**Kick-off: automatic mains-failure controller for standby generators**

Our cabinet builders need a panel-mounted controller that watches the mains, starts the generator when it fails, transfers the load and stops the set on a fault. We expect to sell 3,000 a year at a middle price.

**Door and room**
- It fits existing steel doors, 1 to 2 mm thick, with a 190 x 93 mm cut-out and four 4.5 mm holes 208 x 86 mm apart, centred on it.
- Room on the door is 250 x 120 mm. It may stand 20 mm in front of the door and reach 50 mm behind its outer face, connectors included.
- Mass is under 0.7 kg, because the doors shake with the engine.

**Operator**
- Twelve commands: off, manual, auto, test, start, stop, mains, generator, open, horn, and page left and right. Each needs a clear click and at most 5 N.
- Readings must be legible from 2 m in a dark engine room. Mode, engine state and load path must show at a glance.
- The face is wiped clean. Cabinets stand indoors or sheltered, with inside air up to 60 °C.

**Connections**
- 12 or 24 V battery: works from 10 to 30 V, rides through cranking dips to 5 V, and draws under 6 W besides relays.
- Eight engine contacts, three resistive senders, a 5 A current transformer and a serial link to a supervisor.
- Voltage sensing up to 480 V between phases.
- Nine relay coils, 250 mA each.
- Wires up to 2.5 mm².

**Safety and service**
- The wired rear is IP20, and touchable metal there is earthed.
- An electrician swaps the unit without undoing signal or power wires one by one, and cannot connect anything in the wrong place.

---

**What the door decides**

The cut-out is 190 x 93 mm, so the cover that passes through it gets 188 x 91 mm, with 1 mm to spare on each side. The front has to cover the holes at 208 x 86 mm. I make it 224 x 105 mm.

Three loads matter. A finger pushes a key with up to 5 N. The installer pushes connectors in from behind, at about 8 N a pole. The engine shakes the door for hours.

The wiring comes to 40 poles: 8 contacts, 4 for the senders, 4 for supply, 10 for outputs, 2 for the current transformer, 3 for the generator, 5 for the mains and 4 for the serial link. Fixed screw terminals would be cheaper, but every wire would have to come off at a swap. I choose pluggable ones, 5.08 mm pitch for 36 poles and 3.81 mm for the serial port. Side by side they take 36 x 5.08 + 4 x 3.81 = 198 mm, more than the cover's width, so they go in two rows.

**One board or two**

A single board with keys in front and terminals behind is tempting. But the bottom key row lies at 36 mm below centre and the lower terminal row at 31 mm. Pins at 480 V would come through within 2 mm of the switch bodies, and every plug would be pushed in against the keypad. I use two boards, 19 mm apart.

The outer keys sit 92 mm from centre, so the display board must be 192 mm wide, wider than the cut-out. It therefore lives in front of the door, inside the bezel. Its back is 13.6 mm behind the front rim, which sets the bezel's depth at 15 mm. The main board is 183 x 87 mm and passes through the door.

Driving everything directly between the boards would take 8 segment lines, 4 digit lines, 13 lamp lines and 7 key lines, 32 in all. A display driver and shift registers on the front board bring that down to a 16-way ribbon.

**A key that clicks under an unbroken film**

Separate buttons would leave twelve gaps to collect dirt. I lay one unbroken 0.15 mm polyester film over the face, held by 0.1 mm double-coated tape. The tape is cut away at keys, display and lamps, and its narrowest outer border is 5.2 mm. The film sits in a 1 mm recess, so the rim guards its edge.

Under each key the bezel has a dish 20 x 17 mm and 0.8 mm deep, with a tactile switch stem in the middle. The film takes up 0.1 mm of play and the switch moves 0.25 mm. The board also gives. The left arrow key is the worst, 43 mm from its nearest post. Taking a 46 mm wide strip of 1.6 mm FR4 over the 87 mm between posts, with I = 15.7 mm⁴ and E = 20 GPa, the sag is 5 x 87³ / (48 x 20,000 x 15.7) = 0.22 mm. That makes 0.57 mm in all. The dish and tape give 0.9 mm, so the switch bottoms before the film does.

For readings I take a red LED display with 14.2 mm digits. At 2 m, a height of 1/200 of the distance asks for 10 mm. An LCD would need a backlight in a dark room. A 1 mm red acrylic pane hides the unlit segments. It is glued on a ledge 1.5 to 2 mm wide. Thirteen LEDs show the selected reading, engine state, load path and mode.

**The bezel and its fixings**

The bezel carries dishes, lamp holes, a display window, eight board posts and four stud bosses. Building that from sheet and loose spacers means a lot of handwork at 3,000 a year, so it is injection moulded in flame-retardant ABS. Everything draws in one direction. Inner and outer wall faces both have 1.5° of draft and lean the same way, so the walls stay even at 2.5 mm on the short sides and 3.5 mm on the long ones. The floor is 3 mm.

Screws from the front would pierce the film. I set four M4 studs into the bosses from behind. A nut on a plain insert would keep pulling it out of the plastic. These studs have a 6 mm steel collar flush with the bezel's back, so the nut clamps the door against steel. The studs stand out 10 mm. A 2 mm door, toothed washer and nylon-insert nut take 2 + 0.5 + 6 = 8.5 mm, and two pitches of thread, 1.4 mm, should show beyond the nylon. Studs of 6.5 mm would take only a plain nut, and the toothed washers alone would have to resist the shaking.

Pushing in the ten-pole plug gives 80 N, which tries to lift the bezel off the door. If one stud took it all, the plastic round its 8 mm long shank would see 80 / (π x 4 x 8) = 0.8 MPa in shear, which is low beside the 20 MPa or so that ABS bears.

The same 80 N bends the main board. With only the six regular posts, the strip formula gives 80 x 87³ / (48 x 20,000 x 15.7), over 3 mm, which is hard on solder joints. So I add a post beside the middle of each long header, less than 9 mm from its row of pins. Threaded spacers carry the load through both boards to the bezel. The generator and mains plugs have no such post. Their 24 N and 40 N, between posts 87 mm apart, still bend the strip by about 1 mm each, leaving out the cover's help. The strain on their solder joints has to be worked out, and posts added there if it is too high.

**A steel back that 480 V can live with**

A moulded cover would need a second large tool. Folded steel needs none, spreads heat and can be earthed. It is laser-cut from 1 mm DC01, bent, welded at the seams and powder coated. It weighs about 230 g. In 1.5 mm sheet it would add 115 g and take the unit to about 735 g, over the limit.

The plugs come out through notches. The 5.08 mm plugs are rated 320 V, so mains wires use every second pole, 10.16 mm apart. Between the generator and mains plugs the nearest screw heads are 10.5 mm apart. Keeping 5 mm of air to each would leave a steel web under 0.5 mm wide, so both plugs share one notch.

An earth screw on the outside would catch the door. I bend a tab 4 mm inside the lower wall. The M4 head and lock washer stack to 4.0 mm, flush with the wall, and the earth point is masked from the paint. So is the steel under the heads of the four cover screws, which would otherwise sit on paint and might not be earthed.

Coding ribs and end walls in the headers, with grooves in the plugs to match the ribs, stop any 5.08 mm plug entering another such header, even offset by a pole. The serial plug differs in pitch and size.

**Making and assembling it**

Film, tape and label are die-cut, and the red pane is laser-cut. Boards are assembled and varnished. Terminals, switches, display, LEDs, studs, inserts and spacers are bought.

Studs and inserts are melted into the bezel. The pane, tape and film go on the front. The display board drops in from behind and is held by spacers. Ribbon and main board follow. The earth nut is clinched into the cover, the cover goes on, then the label and four cover screws, and last the plugs.

**Check against the brief**

- Door fit: met, 1 mm a side at the cover and 0.5 mm above the upper plugs if they are left in, with M4 studs in the given holes.
- Room: met. The face is 224 x 105 mm, stands 15 mm in front and reaches 42.2 mm behind the door's outer face.
- Mass: to be weighed. The parts drawn come to about 0.62 kg, which leaves 80 g for the small components on the boards.
- Shaking: not shown. The fixing nuts and screws are locked, but the boards' natural frequencies have to be worked out against the engine's, and the unit tried on a shaker.
- Twelve commands: met. Click and force to be tested; I estimate 2.5 to 4 N, of which the switch takes 1.6 N.
- Legibility from 2 m: met by digit height. State lamps are provided; there are three for the four modes, so off shows as none of them lit. A failed lamp looks the same, so this stays open: off needs a lamp of its own, or the buyer must agree to do without one.
- Wipeable face: met. There is no gasket between bezel and door, so this is not for doors that are hosed or rained on.
- 60 °C air: to be tested. About 4 W through 0.03 m² of steel at 10 W/m²K is a rise of 13 K.
- 10 to 30 V, dips to 5 V: to be tested. The circuit is meant for 9 to 33 V and dips to 4 V.
- Under 6 W: to be tested. I expect 5 W at most, which leaves 1 W for the isolated serial transceiver named below. Exciting the engine's charging alternator from inside the unit would add about 24 V x 0.2 A = 4.8 W during a start, 9.8 W in all. The exciting current therefore reaches the alternator through a relay contact and a resistor in the cabinet, which costs the builder some wiring.
- Nine coils: designed for 300 mA each; to be tested.
- Inputs: the poles are there. The 5.08 mm plugs are rated 12 A, against 5 A from the transformer. Accuracy to be tested.
- 480 V sensing: to be tested. The inputs are protected by high resistance, not isolated, so the serial link must be treated with that in mind.
- Serial link: missed. The poles are there, but the main board needs an isolated serial transceiver rated for 480 V mains, which the model doesn't have yet. Its room and its share of the 6 W have to be worked out.
- 2.5 mm² wires: met at the 5.08 mm plugs. The serial plug is smaller and takes only signal wires.
- IP20: met by geometry with plugs in. The widest gap between plugs is 9.2 mm, under 12.5 mm.
- Earthed metal: met for the cover once the installer connects the lead. Its four screws bear on bare steel, masked as at the earth point; their contact is to be tested.
- Swap: met. With the set stopped and all power off, pull eight plugs, undo the earth lead and four nuts, and draw the unit forward. Coding prevents mix-ups.
- Middle price: not shown. Tool, parts and handwork have yet to be costed at 3,000 a year.

Two compromises remain. The serial plug's screws face inward, so it must be pulled to be wired. The left arrow will feel softer than the other keys.

design.py (build123d, millimetres) builds the pieces and their assembly, and ends with product, the parts list, where each made piece names the folder of its shop programs. Its other words: bodies: what moves as one, the first standing still; joins: how the copies of a body hold; joints: a tree, each at 0 in the pose drawn; after: joints that move first; flexible: thin and springy; cables: drawn only; order: each copy with the way it comes from, and how far; show: about six seconds of the product at work; stands: false if it is held, hung or bolted down; mounted: what a wall, door or bench holds; part_of: the larger machine; yearly: how many are made in a year; spec: the ratings, loads, sizes and flows of such a product; tools: tool points with their payload; harnesses: wires and cables with their ends, holds and runs, cut to length.

FILE: design.py
"""Panel-mount controller for a standby generator: moulded bezel, keypad, two boards, steel cover and eight plugs."""
from build123d import *


# Depths count back from the bezel's rim. Places on the face are (right, up) from its middle, seen from the front.
WIDTH, HEIGHT, DEPTH, CORNER = 224, 105, 15, 4
DRAFT, RIB_DRAFT, PIN_DRAFT = 1.5, 1, 0.5
RIM, RECESS, EDGE = 2.5, 1, 0.8
SIDE_WALL, LONG_WALL = 2.5, 3.5
FLOOR, ROOT = 3, 0.8
POCKET_X, POCKET_WALL, RIB_DROP = 97.5, 1.8, 3  # ribs that part off the stud pockets and tie the bosses to the walls
BOSS_D, PAD_D, PAD_X, PAD_Y = 8, 4.5, 95.5, 49.5  # stud bosses, and ejector pads on the long walls
STUDS = [(x, y) for x in (-104, 104) for y in (-43, 43)]  # M4, beside a door cut-out of 190 x 93
STUD_D, STUD_OUT, COLLAR_D = 4, 10, 6  # for a door to 2 thick, a DIN 6797 toothed washer and a nylon-insert nut 6 high
STUD_IN, COLLAR_T = 9, 1  # the nut clamps the door on the steel collar, so the plastic bears no preload
INSERT_D, INSERT_L, INSERT_HOLE = 4, 5, 6.5

# Keypad
KEY_PITCH, KEY_ROW, KEY_RISE, KEY_COLUMN, ARROW_X = 23, -36, 24, 91.5, 39.5
WINDOW_Y, WINDOW_W, WINDOW_H, WINDOW_R = 5, 52, 17, 0.5
KEYS = {
    **{name: (n * KEY_PITCH, KEY_ROW) for name, n in
       (("start", -4), ("stop", -3), ("generator", -1), ("open", 0), ("mains", 1), ("manual", 3), ("off", 4))},
    **{name: (KEY_COLUMN, KEY_ROW + n * KEY_RISE) for n, name in enumerate(("auto", "test", "horn"), 1)},
    "left": (-ARROW_X, WINDOW_Y), "right": (ARROW_X, WINDOW_Y)}
SWITCHES = list(KEYS.values())
AMBER = [(x, 18) for x in (-49, -35.5, -22, 9.5, 32.5)]  # which reading is on the display
GREEN = [(-86, -11.5), *[(x, -18.5) for x in (-49, -22.5, 22.5, 49)], (63, -31), (84, -7.5), (84, 16.5)]  # engine, line diagram, modes
LAMP_D = 3
LAMP_H, LAMP_HOLE, LAMP_LEADS, LAMP_LEAD_HOLE, LEAD_IN = 10.5, 3.8, 2.54, 0.9, 0.7
OVERLAY_T, FILM_T, OVERLAY_PLAY = 0.15, 0.1, 0.3
FACE_W, FACE_H, FACE_R = WIDTH - 2 * (RIM + OVERLAY_PLAY), HEIGHT - 2 * (RIM + OVERLAY_PLAY), 1
DISH_W, DISH_H, DISH_R, DISH_DEPTH, STEM_HOLE = 20, 17, 2, 0.8, 4.4  # a key flexes into its dish until its switch bottoms
FILTER_W, FILTER_H, FILTER_R, FILTER_T, FILTER_PLAY, FILTER_SEAT = 56, 20, 1, 1, 0.2, 1.1  # glued on a ledge all round
DISPLAY_W, DISPLAY_H, DISPLAY_T, DISPLAY_PLAY, DIGIT_PITCH = 50.3, 19, 8, 0.5, 12.7
SWITCH_W, SWITCH_BODY, SWITCH_H, STEM_D, STROKE = 6, 3.5, 11, 3.5, 0.25  # the stems end level with the recess

# Boards and spacers
BOARD_T, BOARD_H, BOARD_R, DISPLAY_BOARD_W, MAIN_BOARD_W, BOARD_HOLE = 1.6, 87, 2, 192, 183, 3.5
SPACER_AF, SPACER_THREAD, BOARD_GAP, COVER_GAP, SCREW_D, SCREW_L = 5.5, 6, 19, 15, 3, 6
PAN_HEADS = {3: (5.6, 2.4), 4: (8, 3.1)}  # ISO 7045: across, high
DISPLAY_BOARD_AT = RECESS + SWITCH_H
MAIN_BOARD_AT = DISPLAY_BOARD_AT + BOARD_T + BOARD_GAP
PARTS_AT = MAIN_BOARD_AT + BOARD_T
COVER_AT = PARTS_AT + COVER_GAP
DISPLAY_LINK, MAIN_LINK = (-58, 0), (-45, 0)  # ribbon headers, each seen from its board's top

# Places on the cover and the main board are (right, up), seen from behind.
COVER_W, COVER_H, COVER_D, SHEET, BEND_R, SEAM = 188, 91, 36, 1, 1, 0.2  # the weld beads in its corners are left off
COVER_SCREWS, COVER_HOLE = [(-69, 0), (69, 0), (-12.5, 35.5), (22, -33.5)], 3.6
EARTH_X, EARTH_DEPTH, EARTH_D, EARTH_HOLE = -9, 7.5, 4, 5.4
TAB_W, TAB_DEPTH, TAB_INSET, TAB_WINDOW, TAB_GAP = 20, 14, 4, 13, 2  # the earth tab stands inside the lower wall, so its screw passes the door
NUT_D, NUT_H, NUT_SHANK, WASHER_D, WASHER_BORE, WASHER_T = 7.9, 2, 0.9, 7.6, 4.1, 0.9
NOTCH_DEPTH = 8.5  # in the long walls
NOTCHES = [*[(a, b, 27) for a, b in ((-87.5, -17.5), (-7.5, 19.5), (59.5, 87.5))],
           *[(a, b, -26) for a, b in ((-74.5, -19), (1, 16), (26, 85))]]
LABEL_W, LABEL_H, LABEL_R, LABEL_T, LABEL_HOLE, LABEL_SCREWS = 176, 50, 1, 0.2, 7, COVER_SCREWS[:2]
PITCH, FINE_PITCH, UPPER_ROW, LOWER_ROW = 5.08, 3.81, 35, -31
TERMINALS = {  # middle of the pin row, poles, pitch, turn (0: screws up)
    "Serial": ((-74.5, 37), 4, FINE_PITCH, 180),
    "Input": ((-40.5, UPPER_ROW), 8, PITCH, 0),
    "Sender": ((5.5, UPPER_ROW), 4, PITCH, 0),
    "Supply": ((72, UPPER_ROW), 4, PITCH, 0),
    "Output": ((-46.5, LOWER_ROW), 10, PITCH, 180),
    "Current": ((8.5, LOWER_ROW), 2, PITCH, 180),
    "Generator": ((38, LOWER_ROW), 3, PITCH, 180),
    "Mains": ((67.5, LOWER_ROW), 5, PITCH, 180)}
# Poles with a coding rib in the header and a groove in the plug: no plug enters another header at any offset
CODING = {name: range(1, poles - 1) for name, (_, poles, _, _) in TERMINALS.items()} | {"Sender": (0, 2, 3)}
CODE_Y, CODE_W, CODE_H, CODE_PLAY = -2.8, 1, 0.9, 0.15
# Posts carry both boards; one stands at the middle of each long header and takes the push of its plug
POSTS = [*[(x, y) for x in (-87, 0, 87) for y in (-23, 23)], (TERMINALS["Input"][0][0], 26.5), (TERMINALS["Output"][0][0], -39.8)]
FACE_POSTS = [(-x, y) for x, y in POSTS]
# Pluggable terminal at 5.08 pitch, as (toward the screws, above the board); the fine one is the same in proportion, on a taller foot.
FOOT = {PITCH: 0, FINE_PITCH: 2.5}
HEADER_OUTLINE = [(-3.8, 0), (4.8, 0), (4.8, 10.8), (5.3, 10.8), (5.3, 11.5), (4.8, 12), (-3.8, 12)]
PLUG_OUTLINE = [(-4, 12), (-2.7, 12), (-2.7, 4), (3.4, 4), (3.4, 12), (5.4, 12), (5.4, 10.7), (4.85, 10.7), (4.85, 10.2), (5.6, 8.6),
                (6.2, 8.6), (6.2, 12.5), (9, 15), (11, 15), (11, 23), (9.6, 23), (9.6, 22.6), (-4, 22.6)]
PLUG_BACK, PLUG_TOP, PLUG_FLAT, CLAMP_AT, CLAMP_SEAT, CLAMP_D, CLAMP_L = 22.6, 11, -4, 18.2, 8, 3, 5
PIN_D, PIN_HOLE, FINE_PIN_HOLE, PIN_TAIL = 1.1, 1.4, 1.2, 3.5
CHOKE_AT, CHOKE_D, CHOKE_WIRE, CHOKE_TURNS, CHOKE_LIFT = (-87.5, 35), 6.6, 1.2, 8, 7.5  # in the serial port's ground lead, against radio pick-up on the cable
CHOKE_LEADS, LEAD_HOLE = 10.16, 0.8

UP, DOWN = (Align.CENTER, Align.CENTER, Align.MIN), (Align.CENTER, Align.CENTER, Align.MAX)


def front(depth, at=(0, 0)):
    """A place that faces the operator."""
    return Plane((-depth, at[0], HEIGHT / 2 + at[1]), x_dir=(0, 1, 0), z_dir=(1, 0, 0)).location


def rear(depth, at=(0, 0)):
    """A place that faces into the cabinet."""
    return Plane((-depth, -at[0], HEIGHT / 2 + at[1]), x_dir=(0, -1, 0), z_dir=(-1, 0, 0)).location


def level(depth):
    return Plane.XY.offset(-depth)


def row(poles, pitch):
    return [(n - (poles - 1) / 2) * pitch for n in range(poles)]


def make_bezel():
    with BuildPart() as bezel:
        with BuildSketch(level(DEPTH)):
            RectangleRounded(WIDTH, HEIGHT, CORNER)
        extrude(amount=DEPTH, taper=DRAFT)
        fillet(bezel.edges().group_by(Axis.Z)[-1], EDGE)
        with BuildSketch():
            RectangleRounded(WIDTH - 2 * RIM, HEIGHT - 2 * RIM, FACE_R)
        extrude(amount=-RECESS, mode=Mode.SUBTRACT)
        with BuildSketch(level(DEPTH)):
            RectangleRounded(WIDTH - 2 * SIDE_WALL, HEIGHT - 2 * LONG_WALL, CORNER - SIDE_WALL)
        extrude(amount=DEPTH - RECESS - FLOOR, taper=DRAFT, mode=Mode.SUBTRACT)
        fillet(bezel.edges(Select.LAST).group_by(Axis.Z)[-1], ROOT)
        # stud bosses with their ribs, and ejector pads
        with BuildSketch(level(DEPTH - RIB_DROP)):
            with GridLocations(2 * POCKET_X, 0, 2, 1):
                Rectangle(POCKET_WALL, HEIGHT - LONG_WALL)
            with Locations(STUDS):
                Rectangle(2 * (STUDS[-1][0] - POCKET_X), POCKET_WALL)
        extrude(amount=DEPTH - RIB_DROP - RECESS - FLOOR, taper=-RIB_DRAFT)
        with BuildSketch(level(DEPTH)):
            with Locations(STUDS):
                Circle(BOSS_D / 2)
            with GridLocations(2 * PAD_X, 2 * PAD_Y, 2, 2):
                Circle(PAD_D / 2)
        extrude(amount=DEPTH - RECESS - FLOOR, taper=-RIB_DRAFT)
        with BuildSketch(level(DEPTH - COLLAR_T)):
            with Locations(STUDS):
                Circle(INSERT_D / 2)
        extrude(amount=STUD_IN, taper=PIN_DRAFT, mode=Mode.SUBTRACT)
        with Locations(level(DEPTH)), Locations(STUDS):
            Cylinder(COLLAR_D / 2, COLLAR_T, align=UP, mode=Mode.SUBTRACT)
        # posts for the boards
        with BuildSketch(level(DISPLAY_BOARD_AT)):
            with Locations(FACE_POSTS):
                Circle(BOSS_D / 2)
        extrude(amount=DISPLAY_BOARD_AT - RECESS - FLOOR, taper=-RIB_DRAFT)
        fillet(bezel.edges(Select.LAST).filter_by(GeomType.CIRCLE).group_by(Axis.Z)[-1], ROOT)
        with BuildSketch(level(DISPLAY_BOARD_AT)):
            with Locations(FACE_POSTS):
                Circle(INSERT_D / 2)
        extrude(amount=INSERT_HOLE, taper=PIN_DRAFT, mode=Mode.SUBTRACT)
        # openings for the display, the keys and the lamps
        with Locations((0, WINDOW_Y, -RECESS)):
            Box(FILTER_W + 2 * FILTER_PLAY, FILTER_H + 2 * FILTER_PLAY, FILTER_SEAT, align=DOWN, mode=Mode.SUBTRACT)
            Box(WINDOW_W, WINDOW_H, FLOOR, align=DOWN, mode=Mode.SUBTRACT)
        with Locations(level(RECESS + FLOOR)):
            with Locations((0, WINDOW_Y)):
                Box(WINDOW_W, DISPLAY_H + 2 * DISPLAY_PLAY, DISPLAY_PLAY, align=UP, mode=Mode.SUBTRACT)
            for places, d in ((SWITCHES, STEM_HOLE), (AMBER + GREEN, LAMP_HOLE)):
                with Locations(places):
                    Cylinder(d / 2, FLOOR, align=UP, mode=Mode.SUBTRACT)
                    Cone(d / 2 + LEAD_IN, d / 2, LEAD_IN, align=UP, mode=Mode.SUBTRACT)
        with BuildSketch(level(RECESS)):
            with Locations(SWITCHES):
                RectangleRounded(DISH_W, DISH_H, DISH_R)
        extrude(amount=-DISH_DEPTH, mode=Mode.SUBTRACT)
    return bezel.part


def make_overlay():
    # One unbroken clear film; the print on its underside, which marks the keys and spares the display and the lamps, is left off
    with BuildPart() as overlay:
        with BuildSketch():
            RectangleRounded(FACE_W, FACE_H, FACE_R)
        extrude(amount=OVERLAY_T)
    return overlay.part


def make_seal_film():
    # Black tape, adhesive on both faces, seals the overlay to the bezel; it is cut away under keys, display and lamps
    with BuildPart() as film:
        with BuildSketch():
            RectangleRounded(FACE_W, FACE_H, FACE_R)
            with Locations(SWITCHES):
                RectangleRounded(DISH_W, DISH_H, DISH_R, mode=Mode.SUBTRACT)
            with Locations((0, WINDOW_Y)):
                RectangleRounded(WINDOW_W, WINDOW_H, WINDOW_R, mode=Mode.SUBTRACT)
            with Locations(AMBER + GREEN):
                Circle(LAMP_D / 2, mode=Mode.SUBTRACT)
        extrude(amount=FILM_T)
    return film.part


def make_filter():
    with BuildPart() as pane:
        with BuildSketch():
            RectangleRounded(FILTER_W, FILTER_H, FILTER_R)
        extrude(amount=FILTER_T)
    return pane.part


def earth_point():
    """On the outside of the earth tab, facing down, in the cover's coordinates."""
    return Location((EARTH_X, TAB_INSET - COVER_H / 2, SHEET - EARTH_DEPTH), (90, 0, 0))


def make_cover():
    flat_w, flat_h, straight = COVER_W - 2 * (SHEET + BEND_R), COVER_H - 2 * (SHEET + BEND_R), COVER_D - SHEET - BEND_R
    with BuildPart() as cover:
        for plane, across, along in ((Plane.YZ, COVER_H, flat_w), (Plane.XZ, COVER_W, flat_h)):  # back and bends
            with BuildSketch(plane):
                with Locations((0, SHEET - COVER_D)):
                    RectangleRounded(across, 2 * COVER_D, SHEET + BEND_R)
                    RectangleRounded(across - 2 * SHEET, 2 * (COVER_D - SHEET), BEND_R, mode=Mode.SUBTRACT)
                split(bisect_by=Plane.XZ.offset(BEND_R), keep=Keep.BOTTOM)
            extrude(amount=along / 2, both=True)
        with BuildSketch(level(BEND_R)):  # the short walls lap the ends of the long ones
            with GridLocations(0, COVER_H - SHEET, 1, 2):
                Rectangle(COVER_W - 2 * (SHEET + SEAM), SHEET)
            with GridLocations(COVER_W - SHEET, 0, 2, 1):
                Rectangle(SHEET, COVER_H)
        extrude(amount=-straight)
        with BuildSketch(level(-SHEET)):
            for left, right, edge in NOTCHES:
                with Locations(((left + right) / 2, edge)):
                    Rectangle(right - left, COVER_H / 2, align=(Align.CENTER, Align.MIN if edge > 0 else Align.MAX))
            with Locations(COVER_SCREWS):
                Circle(COVER_HOLE / 2)
        extrude(amount=-NOTCH_DEPTH, mode=Mode.SUBTRACT)
        # earth tab, bent from the back; the lower wall is bent on each side of it, and its joint is welded like the corners
        with Locations((EARTH_X, -COVER_H / 2, SHEET)):
            Box(TAB_W + 2 * TAB_GAP, 2 * (TAB_INSET + SHEET + BEND_R), TAB_WINDOW, align=DOWN, mode=Mode.SUBTRACT)
            Box(2 * SEAM, 3 * SHEET, COVER_D, align=DOWN, mode=Mode.SUBTRACT)
        with BuildSketch(Plane((EARTH_X, TAB_INSET - flat_h / 2, -BEND_R), x_dir=(0, 1, 0), z_dir=(1, 0, 0))):
            Circle(BEND_R + SHEET)
            Circle(BEND_R, mode=Mode.SUBTRACT)
            Rectangle(TAB_DEPTH, TAB_DEPTH, align=(Align.MAX, Align.MIN), mode=Mode.INTERSECT)
            with Locations((-BEND_R, 0)):
                Rectangle(SHEET, TAB_DEPTH - SHEET - BEND_R, align=Align.MAX)
        extrude(amount=TAB_W / 2, both=True)
        with Locations(earth_point()):
            Hole(EARTH_HOLE / 2, SHEET)
    return cover.part


def make_label():
    with BuildPart() as label:
        with BuildSketch():
            RectangleRounded(LABEL_W, LABEL_H, LABEL_R)
            with Locations(LABEL_SCREWS):
                Circle(LABEL_HOLE / 2, mode=Mode.SUBTRACT)
        extrude(amount=LABEL_T)
    return label.part


def make_board(width, screws, leads):
    with BuildPart() as board:
        with BuildSketch():
            RectangleRounded(width, BOARD_H, BOARD_R)
            with Locations(screws):
                Circle(BOARD_HOLE / 2, mode=Mode.SUBTRACT)
            for at, d in leads:
                with Locations(at):
                    Circle(d / 2, mode=Mode.SUBTRACT)
        extrude(amount=BOARD_T)
    return board.part


def make_display_board():
    return make_board(DISPLAY_BOARD_W, FACE_POSTS, [((x + dx, y), LAMP_LEAD_HOLE) for x, y in AMBER + GREEN for dx in row(2, LAMP_LEADS)])


def make_main_board():
    pins = [((x + dx, y), PIN_HOLE if pitch == PITCH else FINE_PIN_HOLE) for (x, y), poles, pitch, _ in TERMINALS.values() for dx in row(poles, pitch)]
    choke = [((CHOKE_AT[0], CHOKE_AT[1] + dy), LEAD_HOLE) for dy in row(2, CHOKE_LEADS)]
    return make_board(MAIN_BOARD_W, POSTS + COVER_SCREWS, pins + choke)


# Bought parts

def make_header(name):
    _, poles, pitch, _ = TERMINALS[name]
    k = pitch / PITCH
    foot = FOOT[pitch] / k
    with BuildPart() as header:
        with BuildSketch(Plane.YZ):
            Polygon(*[(y, z or -foot) for y, z in HEADER_OUTLINE], align=None)
        extrude(amount=poles * PITCH / 2 + 1, both=True)
        with Locations((0, 0.35, 3.8)):
            Box(poles * PITCH + 0.2, 6.3, 9, align=UP, mode=Mode.SUBTRACT)
        with Locations((0, 0, -PIN_TAIL - foot)), GridLocations(PITCH, 0, poles, 1):
            Cylinder(PIN_D / 2, PIN_TAIL + foot + 11, align=UP)
        for pole in CODING[name]:
            with Locations((row(poles, PITCH)[pole], CODE_Y)):
                Box(CODE_W, 2 * CODE_H, 12, align=UP)
    return scale(header.part, k, about=(0, 0, 0))


def make_plug(name):
    _, poles, pitch, _ = TERMINALS[name]
    with BuildPart() as plug:
        with BuildSketch(Plane.YZ):
            Polygon(*PLUG_OUTLINE, align=None)
        extrude(amount=poles * PITCH / 2, both=True)
        with GridLocations(PITCH, 0, poles, 1):
            Cylinder(PIN_D / 2, 12, align=UP, mode=Mode.SUBTRACT)  # contact
            with Locations((0, -1, PLUG_BACK)):
                Box(3.4, 4, 7, align=DOWN, mode=Mode.SUBTRACT)  # wire entry
            with Locations((0, PLUG_TOP, PLUG_BACK - 1), (0, PLUG_FLAT, PLUG_BACK - 1.4)):
                Box(2.4, 1.2, 0.8, mode=Mode.SUBTRACT)  # catches of the back cap
            with Locations(Plane((0, CLAMP_SEAT, CLAMP_AT), z_dir=(0, 1, 0))):
                Cylinder(2, PLUG_TOP - CLAMP_SEAT, align=UP, mode=Mode.SUBTRACT)  # screw well
                Cylinder(CLAMP_D / 2, CLAMP_SEAT, align=DOWN, mode=Mode.SUBTRACT)
        with Locations((0, 5.5, PLUG_BACK)), GridLocations(PITCH, 0, poles - 1, 1):
            Box(0.5, 6, 0.6, mode=Mode.SUBTRACT)  # grooves between the poles
        for pole in CODING[name]:
            with Locations((row(poles, PITCH)[pole], CODE_Y)):
                Box(CODE_W + 2 * CODE_PLAY, 2 * (CODE_H + CODE_PLAY), 12, align=UP, mode=Mode.SUBTRACT)
    return scale(plug.part, pitch / PITCH, about=(0, 0, 0))


def make_clamp_screw(pitch):
    with BuildPart() as screw:
        Cylinder(1.9, 2.2, align=UP)
        Cylinder(CLAMP_D / 2, CLAMP_L, align=DOWN)
        with Locations((0, 0, 2.2)):
            Box(4, 0.7, 1.8, rotation=(0, 0, 45), mode=Mode.SUBTRACT)
    return scale(screw.part, pitch / PITCH, about=(0, 0, 0))


def make_choke():
    with BuildPart() as choke:
        with BuildLine():
            coil = Helix(CHOKE_LEADS / CHOKE_TURNS, CHOKE_LEADS, CHOKE_D / 2, center=(0, CHOKE_LEADS / 2, 0), direction=(0, -1, 0))
        with BuildSketch(Plane(coil @ 0, z_dir=coil % 0)):
            Circle(CHOKE_WIRE / 2)
        sweep(is_frenet=True)
        with Locations(coil @ 0, coil @ 1):
            Cylinder(0.3, CHOKE_LIFT - CHOKE_D / 2 + PIN_TAIL, align=DOWN)
    return choke.part


def make_display():
    # Its twelve pins, which are soldered through the board, are left off
    with BuildPart() as display:
        Box(DISPLAY_W, DISPLAY_H, DISPLAY_T, align=UP)
        with BuildSketch(level(-DISPLAY_T)):
            with GridLocations(DIGIT_PITCH, 0, 4, 1):
                with GridLocations(0, 6.4, 1, 3):
                    SlotOverall(5.4, 1.3)
                with GridLocations(6.8, 6.4, 2, 2):
                    SlotOverall(5.2, 1.3, rotation=90)
                with Locations((5.2, -6.4)):
                    Circle(0.7)
        extrude(amount=-0.2, mode=Mode.SUBTRACT)
    return display.part


def make_lamp():
    with BuildPart() as lamp:
        Cylinder(LAMP_D / 2, LAMP_H, align=UP)
        fillet(lamp.edges().sort_by(Axis.Z)[-1], 0.3)
        Cylinder(2, 6, align=UP)  # spacer and flange
        with GridLocations(LAMP_LEADS, 0, 2, 1):
            Box(0.5, 0.5, BOARD_T + 1, align=DOWN)
    return lamp.part


def make_switch_body():
    with BuildPart() as body:
        Box(SWITCH_W, SWITCH_W, SWITCH_BODY, align=UP)
        with GridLocations(4.5, 7.5, 2, 2):
            Box(0.7, 1.5, 0.3, align=UP)
        with Locations((0, 0, SWITCH_BODY)):
            Cylinder(STEM_D / 2 + 0.1, 0.8 + STROKE, align=DOWN, mode=Mode.SUBTRACT)
    return body.part


def make_switch_stem():
    with BuildPart() as stem:
        with Locations((0, 0, SWITCH_H)):
            Cylinder(STEM_D / 2, SWITCH_H - SWITCH_BODY + 0.8, align=DOWN)
        chamfer(stem.edges().sort_by(Axis.Z)[-1], 0.15)
    return stem.part


def make_spacer(length, stud):
    with BuildPart() as spacer:
        with BuildSketch():
            RegularPolygon(SPACER_AF / 2, 6, major_radius=False)
        extrude(amount=length)
        with Locations((0, 0, length)):
            Cylinder(SCREW_D / 2, SPACER_THREAD if stud else length, align=DOWN, mode=Mode.SUBTRACT)
        if stud:
            Cylinder(SCREW_D / 2, SPACER_THREAD, align=DOWN)
    return spacer.part


def make_screw(d):
    head_d, head_h = PAN_HEADS[d]
    with BuildPart() as screw:
        Cylinder(head_d / 2, head_h, align=UP)
        fillet(screw.edges().sort_by(Axis.Z)[-1], 1.3)
        Cylinder(d / 2, SCREW_L, align=DOWN)
        with Locations((0, 0, head_h)), PolarLocations(0, 2, angular_range=180):
            Box(d, 0.7, d / 2, align=DOWN, mode=Mode.SUBTRACT)
    return screw.part


def make_earth_nut():
    with BuildPart() as nut:
        Cylinder(NUT_D / 2, NUT_H, align=UP)
        Cylinder(EARTH_HOLE / 2, NUT_SHANK, align=DOWN)
        Hole(EARTH_D / 2)
    return nut.part


def make_earth_washer():
    with BuildPart() as washer:
        Cylinder(WASHER_D / 2, WASHER_T, align=UP)
        Hole(WASHER_BORE / 2)
    return washer.part


def make_insert():
    with BuildPart() as insert:
        Cylinder(INSERT_D / 2, INSERT_L, align=DOWN)
        Cylinder(SCREW_D / 2, INSERT_L, align=DOWN, mode=Mode.SUBTRACT)
    return insert.part


def make_stud():
    with BuildPart() as stud:
        with Locations((0, 0, -STUD_IN)):
            Cylinder(STUD_D / 2, STUD_IN + STUD_OUT, align=UP)
        chamfer(stud.edges().filter_by(GeomType.CIRCLE), 0.4)
        Cylinder(COLLAR_D / 2, COLLAR_T, align=DOWN)
    return stud.part


def terminal(name):
    at, _, pitch, turn = TERMINALS[name]
    return rear(PARTS_AT + FOOT[pitch], at) * Rot(0, 0, turn)


def clamp_seats(name):
    """Where a plug's screws sit, in its own coordinates."""
    _, poles, pitch, _ = TERMINALS[name]
    return [(x, CLAMP_SEAT * pitch / PITCH, CLAMP_AT * pitch / PITCH) for x in row(poles, pitch)]


if __name__ == "__main__":
    header = {name: terminal(name) * make_header(name) for name in TERMINALS}
    plug = {name: terminal(name) * make_plug(name) for name in TERMINALS}
    clamps = [terminal(name) * Location(seat, (-90, 0, 0)) for name in TERMINALS for seat in clamp_seats(name)]
    clamp_screw, fine_screw = make_clamp_screw(PITCH), make_clamp_screw(FINE_PITCH)
    stud, insert, screw, lamp = make_stud(), make_insert(), make_screw(SCREW_D), make_lamp()
    board_spacer, cover_spacer = make_spacer(BOARD_GAP, stud=True), make_spacer(COVER_GAP, stud=False)
    switch_body, switch_stem = make_switch_body(), make_switch_stem()
    earth = rear(COVER_AT) * earth_point()
    assembly = Compound(children=[
        front(0) * make_bezel(),  # Bezel-1
        front(RECESS + FILTER_SEAT, (0, WINDOW_Y)) * make_filter(),  # Filter-1
        front(RECESS) * make_seal_film(),  # Seal film-1
        front(RECESS - FILM_T) * make_overlay(),  # Overlay-1
        *[rear(DEPTH, at) * stud for at in STUDS],  # Stud
        *[rear(DISPLAY_BOARD_AT, at) * insert for at in POSTS],  # Insert
        front(DISPLAY_BOARD_AT + BOARD_T) * make_display_board(),  # Display board-1
        front(DISPLAY_BOARD_AT, (0, WINDOW_Y)) * make_display(),  # LED display-1
        *[front(DISPLAY_BOARD_AT, at) * lamp for at in AMBER],  # Amber LED
        *[front(DISPLAY_BOARD_AT, at) * lamp for at in GREEN],  # Green LED
        *[front(DISPLAY_BOARD_AT, at) * switch_body for at in SWITCHES],  # Key switch
        *[front(DISPLAY_BOARD_AT, at) * switch_stem for at in SWITCHES],  # Key stem
        *[rear(DISPLAY_BOARD_AT + BOARD_T, at) * board_spacer for at in POSTS],  # Board spacer
        rear(MAIN_BOARD_AT) * make_main_board(),  # Main board-1
        rear(PARTS_AT + CHOKE_LIFT, CHOKE_AT) * make_choke(),  # Choke-1
        *[rear(PARTS_AT, at) * screw for at in POSTS],  # Board screw
        *[rear(PARTS_AT, at) * cover_spacer for at in COVER_SCREWS],  # Cover spacer
        *[rear(MAIN_BOARD_AT, at) * Rot(180, 0, 0) * screw for at in COVER_SCREWS],  # Spacer screw
        rear(COVER_AT) * make_cover(),  # Cover-1
        earth * Location((0, 0, -SHEET), (180, 0, 0)) * make_earth_nut(),  # Earth nut-1
        earth * make_earth_washer(),  # Earth washer-1
        earth * Pos(0, 0, WASHER_T) * make_screw(EARTH_D),  # Earth screw-1
        rear(COVER_AT + SHEET) * make_label(),  # Label-1
        *[rear(COVER_AT + SHEET, at) * screw for at in COVER_SCREWS],  # Cover screw
        header["Serial"],  # Serial header-1
        header["Input"],  # Input header-1
        header["Sender"],  # Sender header-1
        header["Supply"],  # Supply header-1
        header["Output"],  # Output header-1
        header["Current"],  # Current header-1
        header["Generator"],  # Generator header-1
        header["Mains"],  # Mains header-1
        plug["Serial"],  # Serial plug-1
        plug["Input"],  # Input plug-1
        plug["Sender"],  # Sender plug-1
        plug["Supply"],  # Supply plug-1
        plug["Output"],  # Output plug-1
        plug["Current"],  # Current plug-1
        plug["Generator"],  # Generator plug-1
        plug["Mains"],  # Mains plug-1
        *[place * fine_screw for place in clamps[:4]],  # Fine terminal screw
        *[place * clamp_screw for place in clamps[4:]],  # Terminal screw
    ])


def copies(name, places, first=1):
    return [f"{name}-{n}" for n in range(first, first + len(places))]


def thread(male, d, pitch, start, end):
    return {"male": male, "d": d, "pitch": pitch, "from": start, "to": end}


FROM_FRONT, FROM_BEHIND, FROM_ABOVE, FROM_BELOW = [1, 0, 0], [-1, 0, 0], [0, 0, 1], [0, 0, -1]
TACT = f"tact switch {SWITCH_W} mm square, {SWITCH_H} mm high, SMD, 1.6 N"
lamps = copies("Amber LED", AMBER) + copies("Green LED", GREEN)
bodies, stems = copies("Key switch", KEYS), copies("Key stem", KEYS)
headers = [f"{name} header-1" for name in TERMINALS]
terminal_pieces, plug_steps, used = {}, [], {"Terminal screw": 0, "Fine terminal screw": 0}
for name, (_, poles, pitch, turn) in TERMINALS.items():
    k, kind = pitch / PITCH, "Terminal screw" if pitch == PITCH else "Fine terminal screw"
    rating = "320 V 12 A" if pitch == PITCH else "160 V 8 A"
    green = {"material": "PA6 V0", "finish": "#5fb85a plastic"}
    terminal_pieces[f"{name} header"] = {"bought": f"pluggable terminal header {pitch} mm, {poles} poles, upright, coded, {rating}", "grams": 0.5 * poles * k, **green}
    terminal_pieces[f"{name} plug"] = {"bought": f"pluggable screw terminal plug {pitch} mm, {poles} poles, coded, {rating}", "grams": 1.3 * poles * k, **green,
                                       "threads": [thread(False, CLAMP_D * k, 0.5 * k, seat, (seat[0], 1, seat[2])) for seat in clamp_seats(name)]}
    terminal_pieces[kind] = {"bought": f"captive slotted screw of a {pitch} mm terminal plug", "material": "steel", "finish": "nickel", "grams": 0.45 * k ** 3,
                             "threads": [thread(True, CLAMP_D * k, 0.5 * k, (0, 0, 0), (0, 0, -CLAMP_L * k))]}
    # A plug is bought with its screws in it; here they go in as a step
    plug_steps += [{"group": name, "steps": [{"put": [f"{name} plug-1"]},
                                             {"put": copies(kind, range(poles), used[kind] + 1), "from": FROM_BELOW if turn else FROM_ABOVE, "travel": 12}]},
                   {"put": [f"@{name}"], "from": FROM_BEHIND, "travel": 30}]
    used[kind] += poles

product = {
    "name": "Generator controller",
    "yearly": 3000,
    "pieces": {
        "Bezel": {"folder": "bezel", "material": "ABS V0", "finish": "#1c1d1e plastic"},
        "Overlay": {"folder": "overlay", "material": "PET", "finish": "clear", "flexible": True},
        "Seal film": {"folder": "seal_film", "material": "polyester film", "finish": "#141516 plastic", "flexible": True},
        "Filter": {"folder": "filter", "material": "acrylic", "finish": "#b8161b translucent plastic"},
        "Display board": {"folder": "display_board", "material": "FR4", "finish": "green"},
        "Main board": {"folder": "main_board", "material": "FR4", "finish": "green"},
        "Cover": {"folder": "cover", "material": "steel DC01", "finish": "#202124 paint"},
        "Label": {"folder": "label", "material": "polyester film", "finish": "#202124 plastic"},
        "Stud": {"bought": "heat-set stud insert M4 x 10, collar 6 x 1, knurled shank 8 long for a 4 mm hole", "material": "steel", "finish": "zinc steel", "grams": 1.8,
                 "threads": [thread(True, STUD_D, 0.7, (0, 0, 0), (0, 0, STUD_OUT))]},
        "Insert": {"bought": "INSERT M3x5"},
        "Board spacer": {"bought": f"brass hex spacer M3 x {BOARD_GAP}, male-female, with locking patch", "material": "brass", "finish": "brass", "grams": 4.5,
                         "threads": [thread(True, SCREW_D, 0.5, (0, 0, 0), (0, 0, -SPACER_THREAD)),
                                     thread(False, SCREW_D, 0.5, (0, 0, BOARD_GAP), (0, 0, BOARD_GAP - SPACER_THREAD))]},
        "Cover spacer": {"bought": "brass hex spacer M3 x 15, tapped through", "material": "brass", "finish": "brass", "grams": 2.5,
                         "threads": [thread(False, SCREW_D, 0.5, (0, 0, 0), (0, 0, COVER_GAP))]},
        **{name: {"bought": "ISO7045 M3x6 with locking patch"} for name in ("Board screw", "Spacer screw", "Cover screw")},
        "Earth nut": {"bought": "CLINCH M4"},
        "Earth washer": {"bought": "spring lock washer M4, DIN 127 B, 4.1 x 7.6 x 0.9", "material": "zinc steel", "finish": "zinc steel", "grams": 0.2},
        "Earth screw": {"bought": "ISO7045 M4x6"},
        "LED display": {"bought": "seven-segment LED display, 4 digits of 14.2 mm, red, common cathode, 0.4 W", "material": "epoxy", "finish": "#c0302c plastic", "grams": 8},
        "Amber LED": {"bought": "LED 3 mm amber 20 mA, flat top, on a 5 mm spacer", "material": "epoxy", "finish": "#b89a2a plastic", "grams": 0.2},
        "Green LED": {"bought": "LED 3 mm green 20 mA, flat top, on a 5 mm spacer", "material": "epoxy", "finish": "#1f7a55 plastic", "grams": 0.2},
        "Key switch": {"bought": TACT, "material": "pa6", "finish": "black plastic", "grams": 0.25},
        "Key stem": {"bought": TACT, "material": "pom", "finish": "black plastic", "grams": 0.09},
        "Choke": {"bought": "air-core choke 0.2 uH 2 A, of sleeved wire", "material": "copper", "finish": "#9a8a68 paint", "grams": 0.7},
        **terminal_pieces},
    "bodies": {"case": ["Bezel-1"], **{key: [stem] for key, stem in zip(KEYS, stems)}},
    "joins": [["Filter-1", "Bezel-1", "glue"], ["Seal film-1", "Bezel-1", "glue"], ["Overlay-1", "Seal film-1", "glue"], ["Label-1", "Cover-1", "glue"],
              ["Earth nut-1", "Cover-1", "press"],
              *[[copy, "Bezel-1", "press"] for copy in copies("Insert", POSTS) + copies("Stud", STUDS)],  # knurled and melted in
              *[[copy, "Display board-1", "solder"] for copy in ["LED display-1", *lamps, *bodies]],
              *[[copy, "Main board-1", "solder"] for copy in ["Choke-1", *headers]],
              *[[f"{name} plug-1", f"{name} header-1", "snap"] for name in TERMINALS]],
    # A finger moves each stem through the overlay, which flexes under 2.5 to 4 N in all; only the stem moves here
    "joints": [{"name": key, "type": "slide", "on": "case", "moves": key, "at": front(RECESS, at).position, "axis": FROM_BEHIND, "range": [0, STROKE]}
               for key, at in zip(KEYS, SWITCHES)],
    # The wires to the plugs and to the earth screw are the installer's.
    "harnesses": [{"name": "Board link", "after": "Board spacer-1",
                   "ends": {"display": {"board": "Display board-1", "ref": "J1", "exit": [0, 1, 0]},
                            "main": {"board": "Main board-1", "ref": "J9", "exit": [0, -1, 0]}},
                   "runs": [["display", 108, "main"]],
                   "cables": [{"kind": "ribbon 16-way", "from": "display", "to": "main", "amps": 0.2}]}],
    "order": [
        {"put": ["Bezel-1"]},
        {"put": copies("Insert", POSTS) + copies("Stud", STUDS), "from": FROM_BEHIND, "travel": 20},
        *[{"put": [copy], "from": FROM_FRONT, "travel": 10} for copy in ("Filter-1", "Seal film-1", "Overlay-1")],
        {"group": "display", "steps": [{"put": ["Display board-1"]},
                                       *[{"put": list(pair), "from": FROM_FRONT, "travel": 15} for pair in zip(bodies, stems)],
                                       {"put": ["LED display-1", *lamps], "from": FROM_FRONT, "travel": 15}]},
        {"put": ["@display"], "from": FROM_BEHIND, "travel": 30},
        {"put": copies("Board spacer", POSTS), "from": FROM_BEHIND, "travel": 20},
        {"group": "main", "steps": [{"put": ["Main board-1"]},
                                    {"put": ["Choke-1", *headers], "from": FROM_BEHIND, "travel": 15},
                                    {"put": copies("Cover spacer", COVER_SCREWS), "from": FROM_BEHIND, "travel": 20},
                                    {"put": copies("Spacer screw", COVER_SCREWS), "from": FROM_FRONT, "travel": 15}]},
        {"put": ["@main"], "from": FROM_BEHIND, "travel": 30},
        {"put": copies("Board screw", POSTS), "from": FROM_BEHIND, "travel": 25},
        {"group": "cover", "steps": [{"put": ["Cover-1"]}, {"put": ["Earth nut-1"], "from": FROM_ABOVE, "travel": 10},
                                     *[{"put": [copy], "from": FROM_BELOW, "travel": 10} for copy in ("Earth washer-1", "Earth screw-1")]]},
        {"put": ["@cover"], "from": FROM_BEHIND, "travel": 45},
        {"put": ["Label-1"], "from": FROM_BEHIND, "travel": 10},
        {"put": copies("Cover screw", COVER_SCREWS), "from": FROM_BEHIND, "travel": 15},
        *plug_steps],
    "show": [{"move": {"manual": STROKE}, "seconds": 0.5}, {"move": {"manual": 0}, "light": True, "seconds": 1},
             *[{"move": {key: to}, "light": True, "seconds": 0.75} for key in ("start", "generator", "right") for to in (STROKE, 0)]],
    "stands": False,
    "mounted": copies("Stud", STUDS),
    "part_of": "generator control cabinet",
    # volts, watts and amps are the battery's; hz and ka are those of the 480 V measuring inputs, behind the installer's 2 A fuses
    "spec": {"size": [57, WIDTH, HEIGHT], "grams": 620, "volts": 24, "watts": 5, "amps": 3, "hz": 50, "ka": 6, "watts_lost": 4, "cooling": "AN", "ip": 20,
             "mates": [["Cover-1", "cutout 190x93"], *[[copy, "M4"] for copy in copies("Stud", STUDS)],
                       *[[f"{name} header-1", f"pluggable {pitch}"] for name, (_, _, pitch, _) in TERMINALS.items()]],
             "swap": {"pull": FROM_FRONT, "grip": "Bezel-1", "live": False, "tools": True}},
}
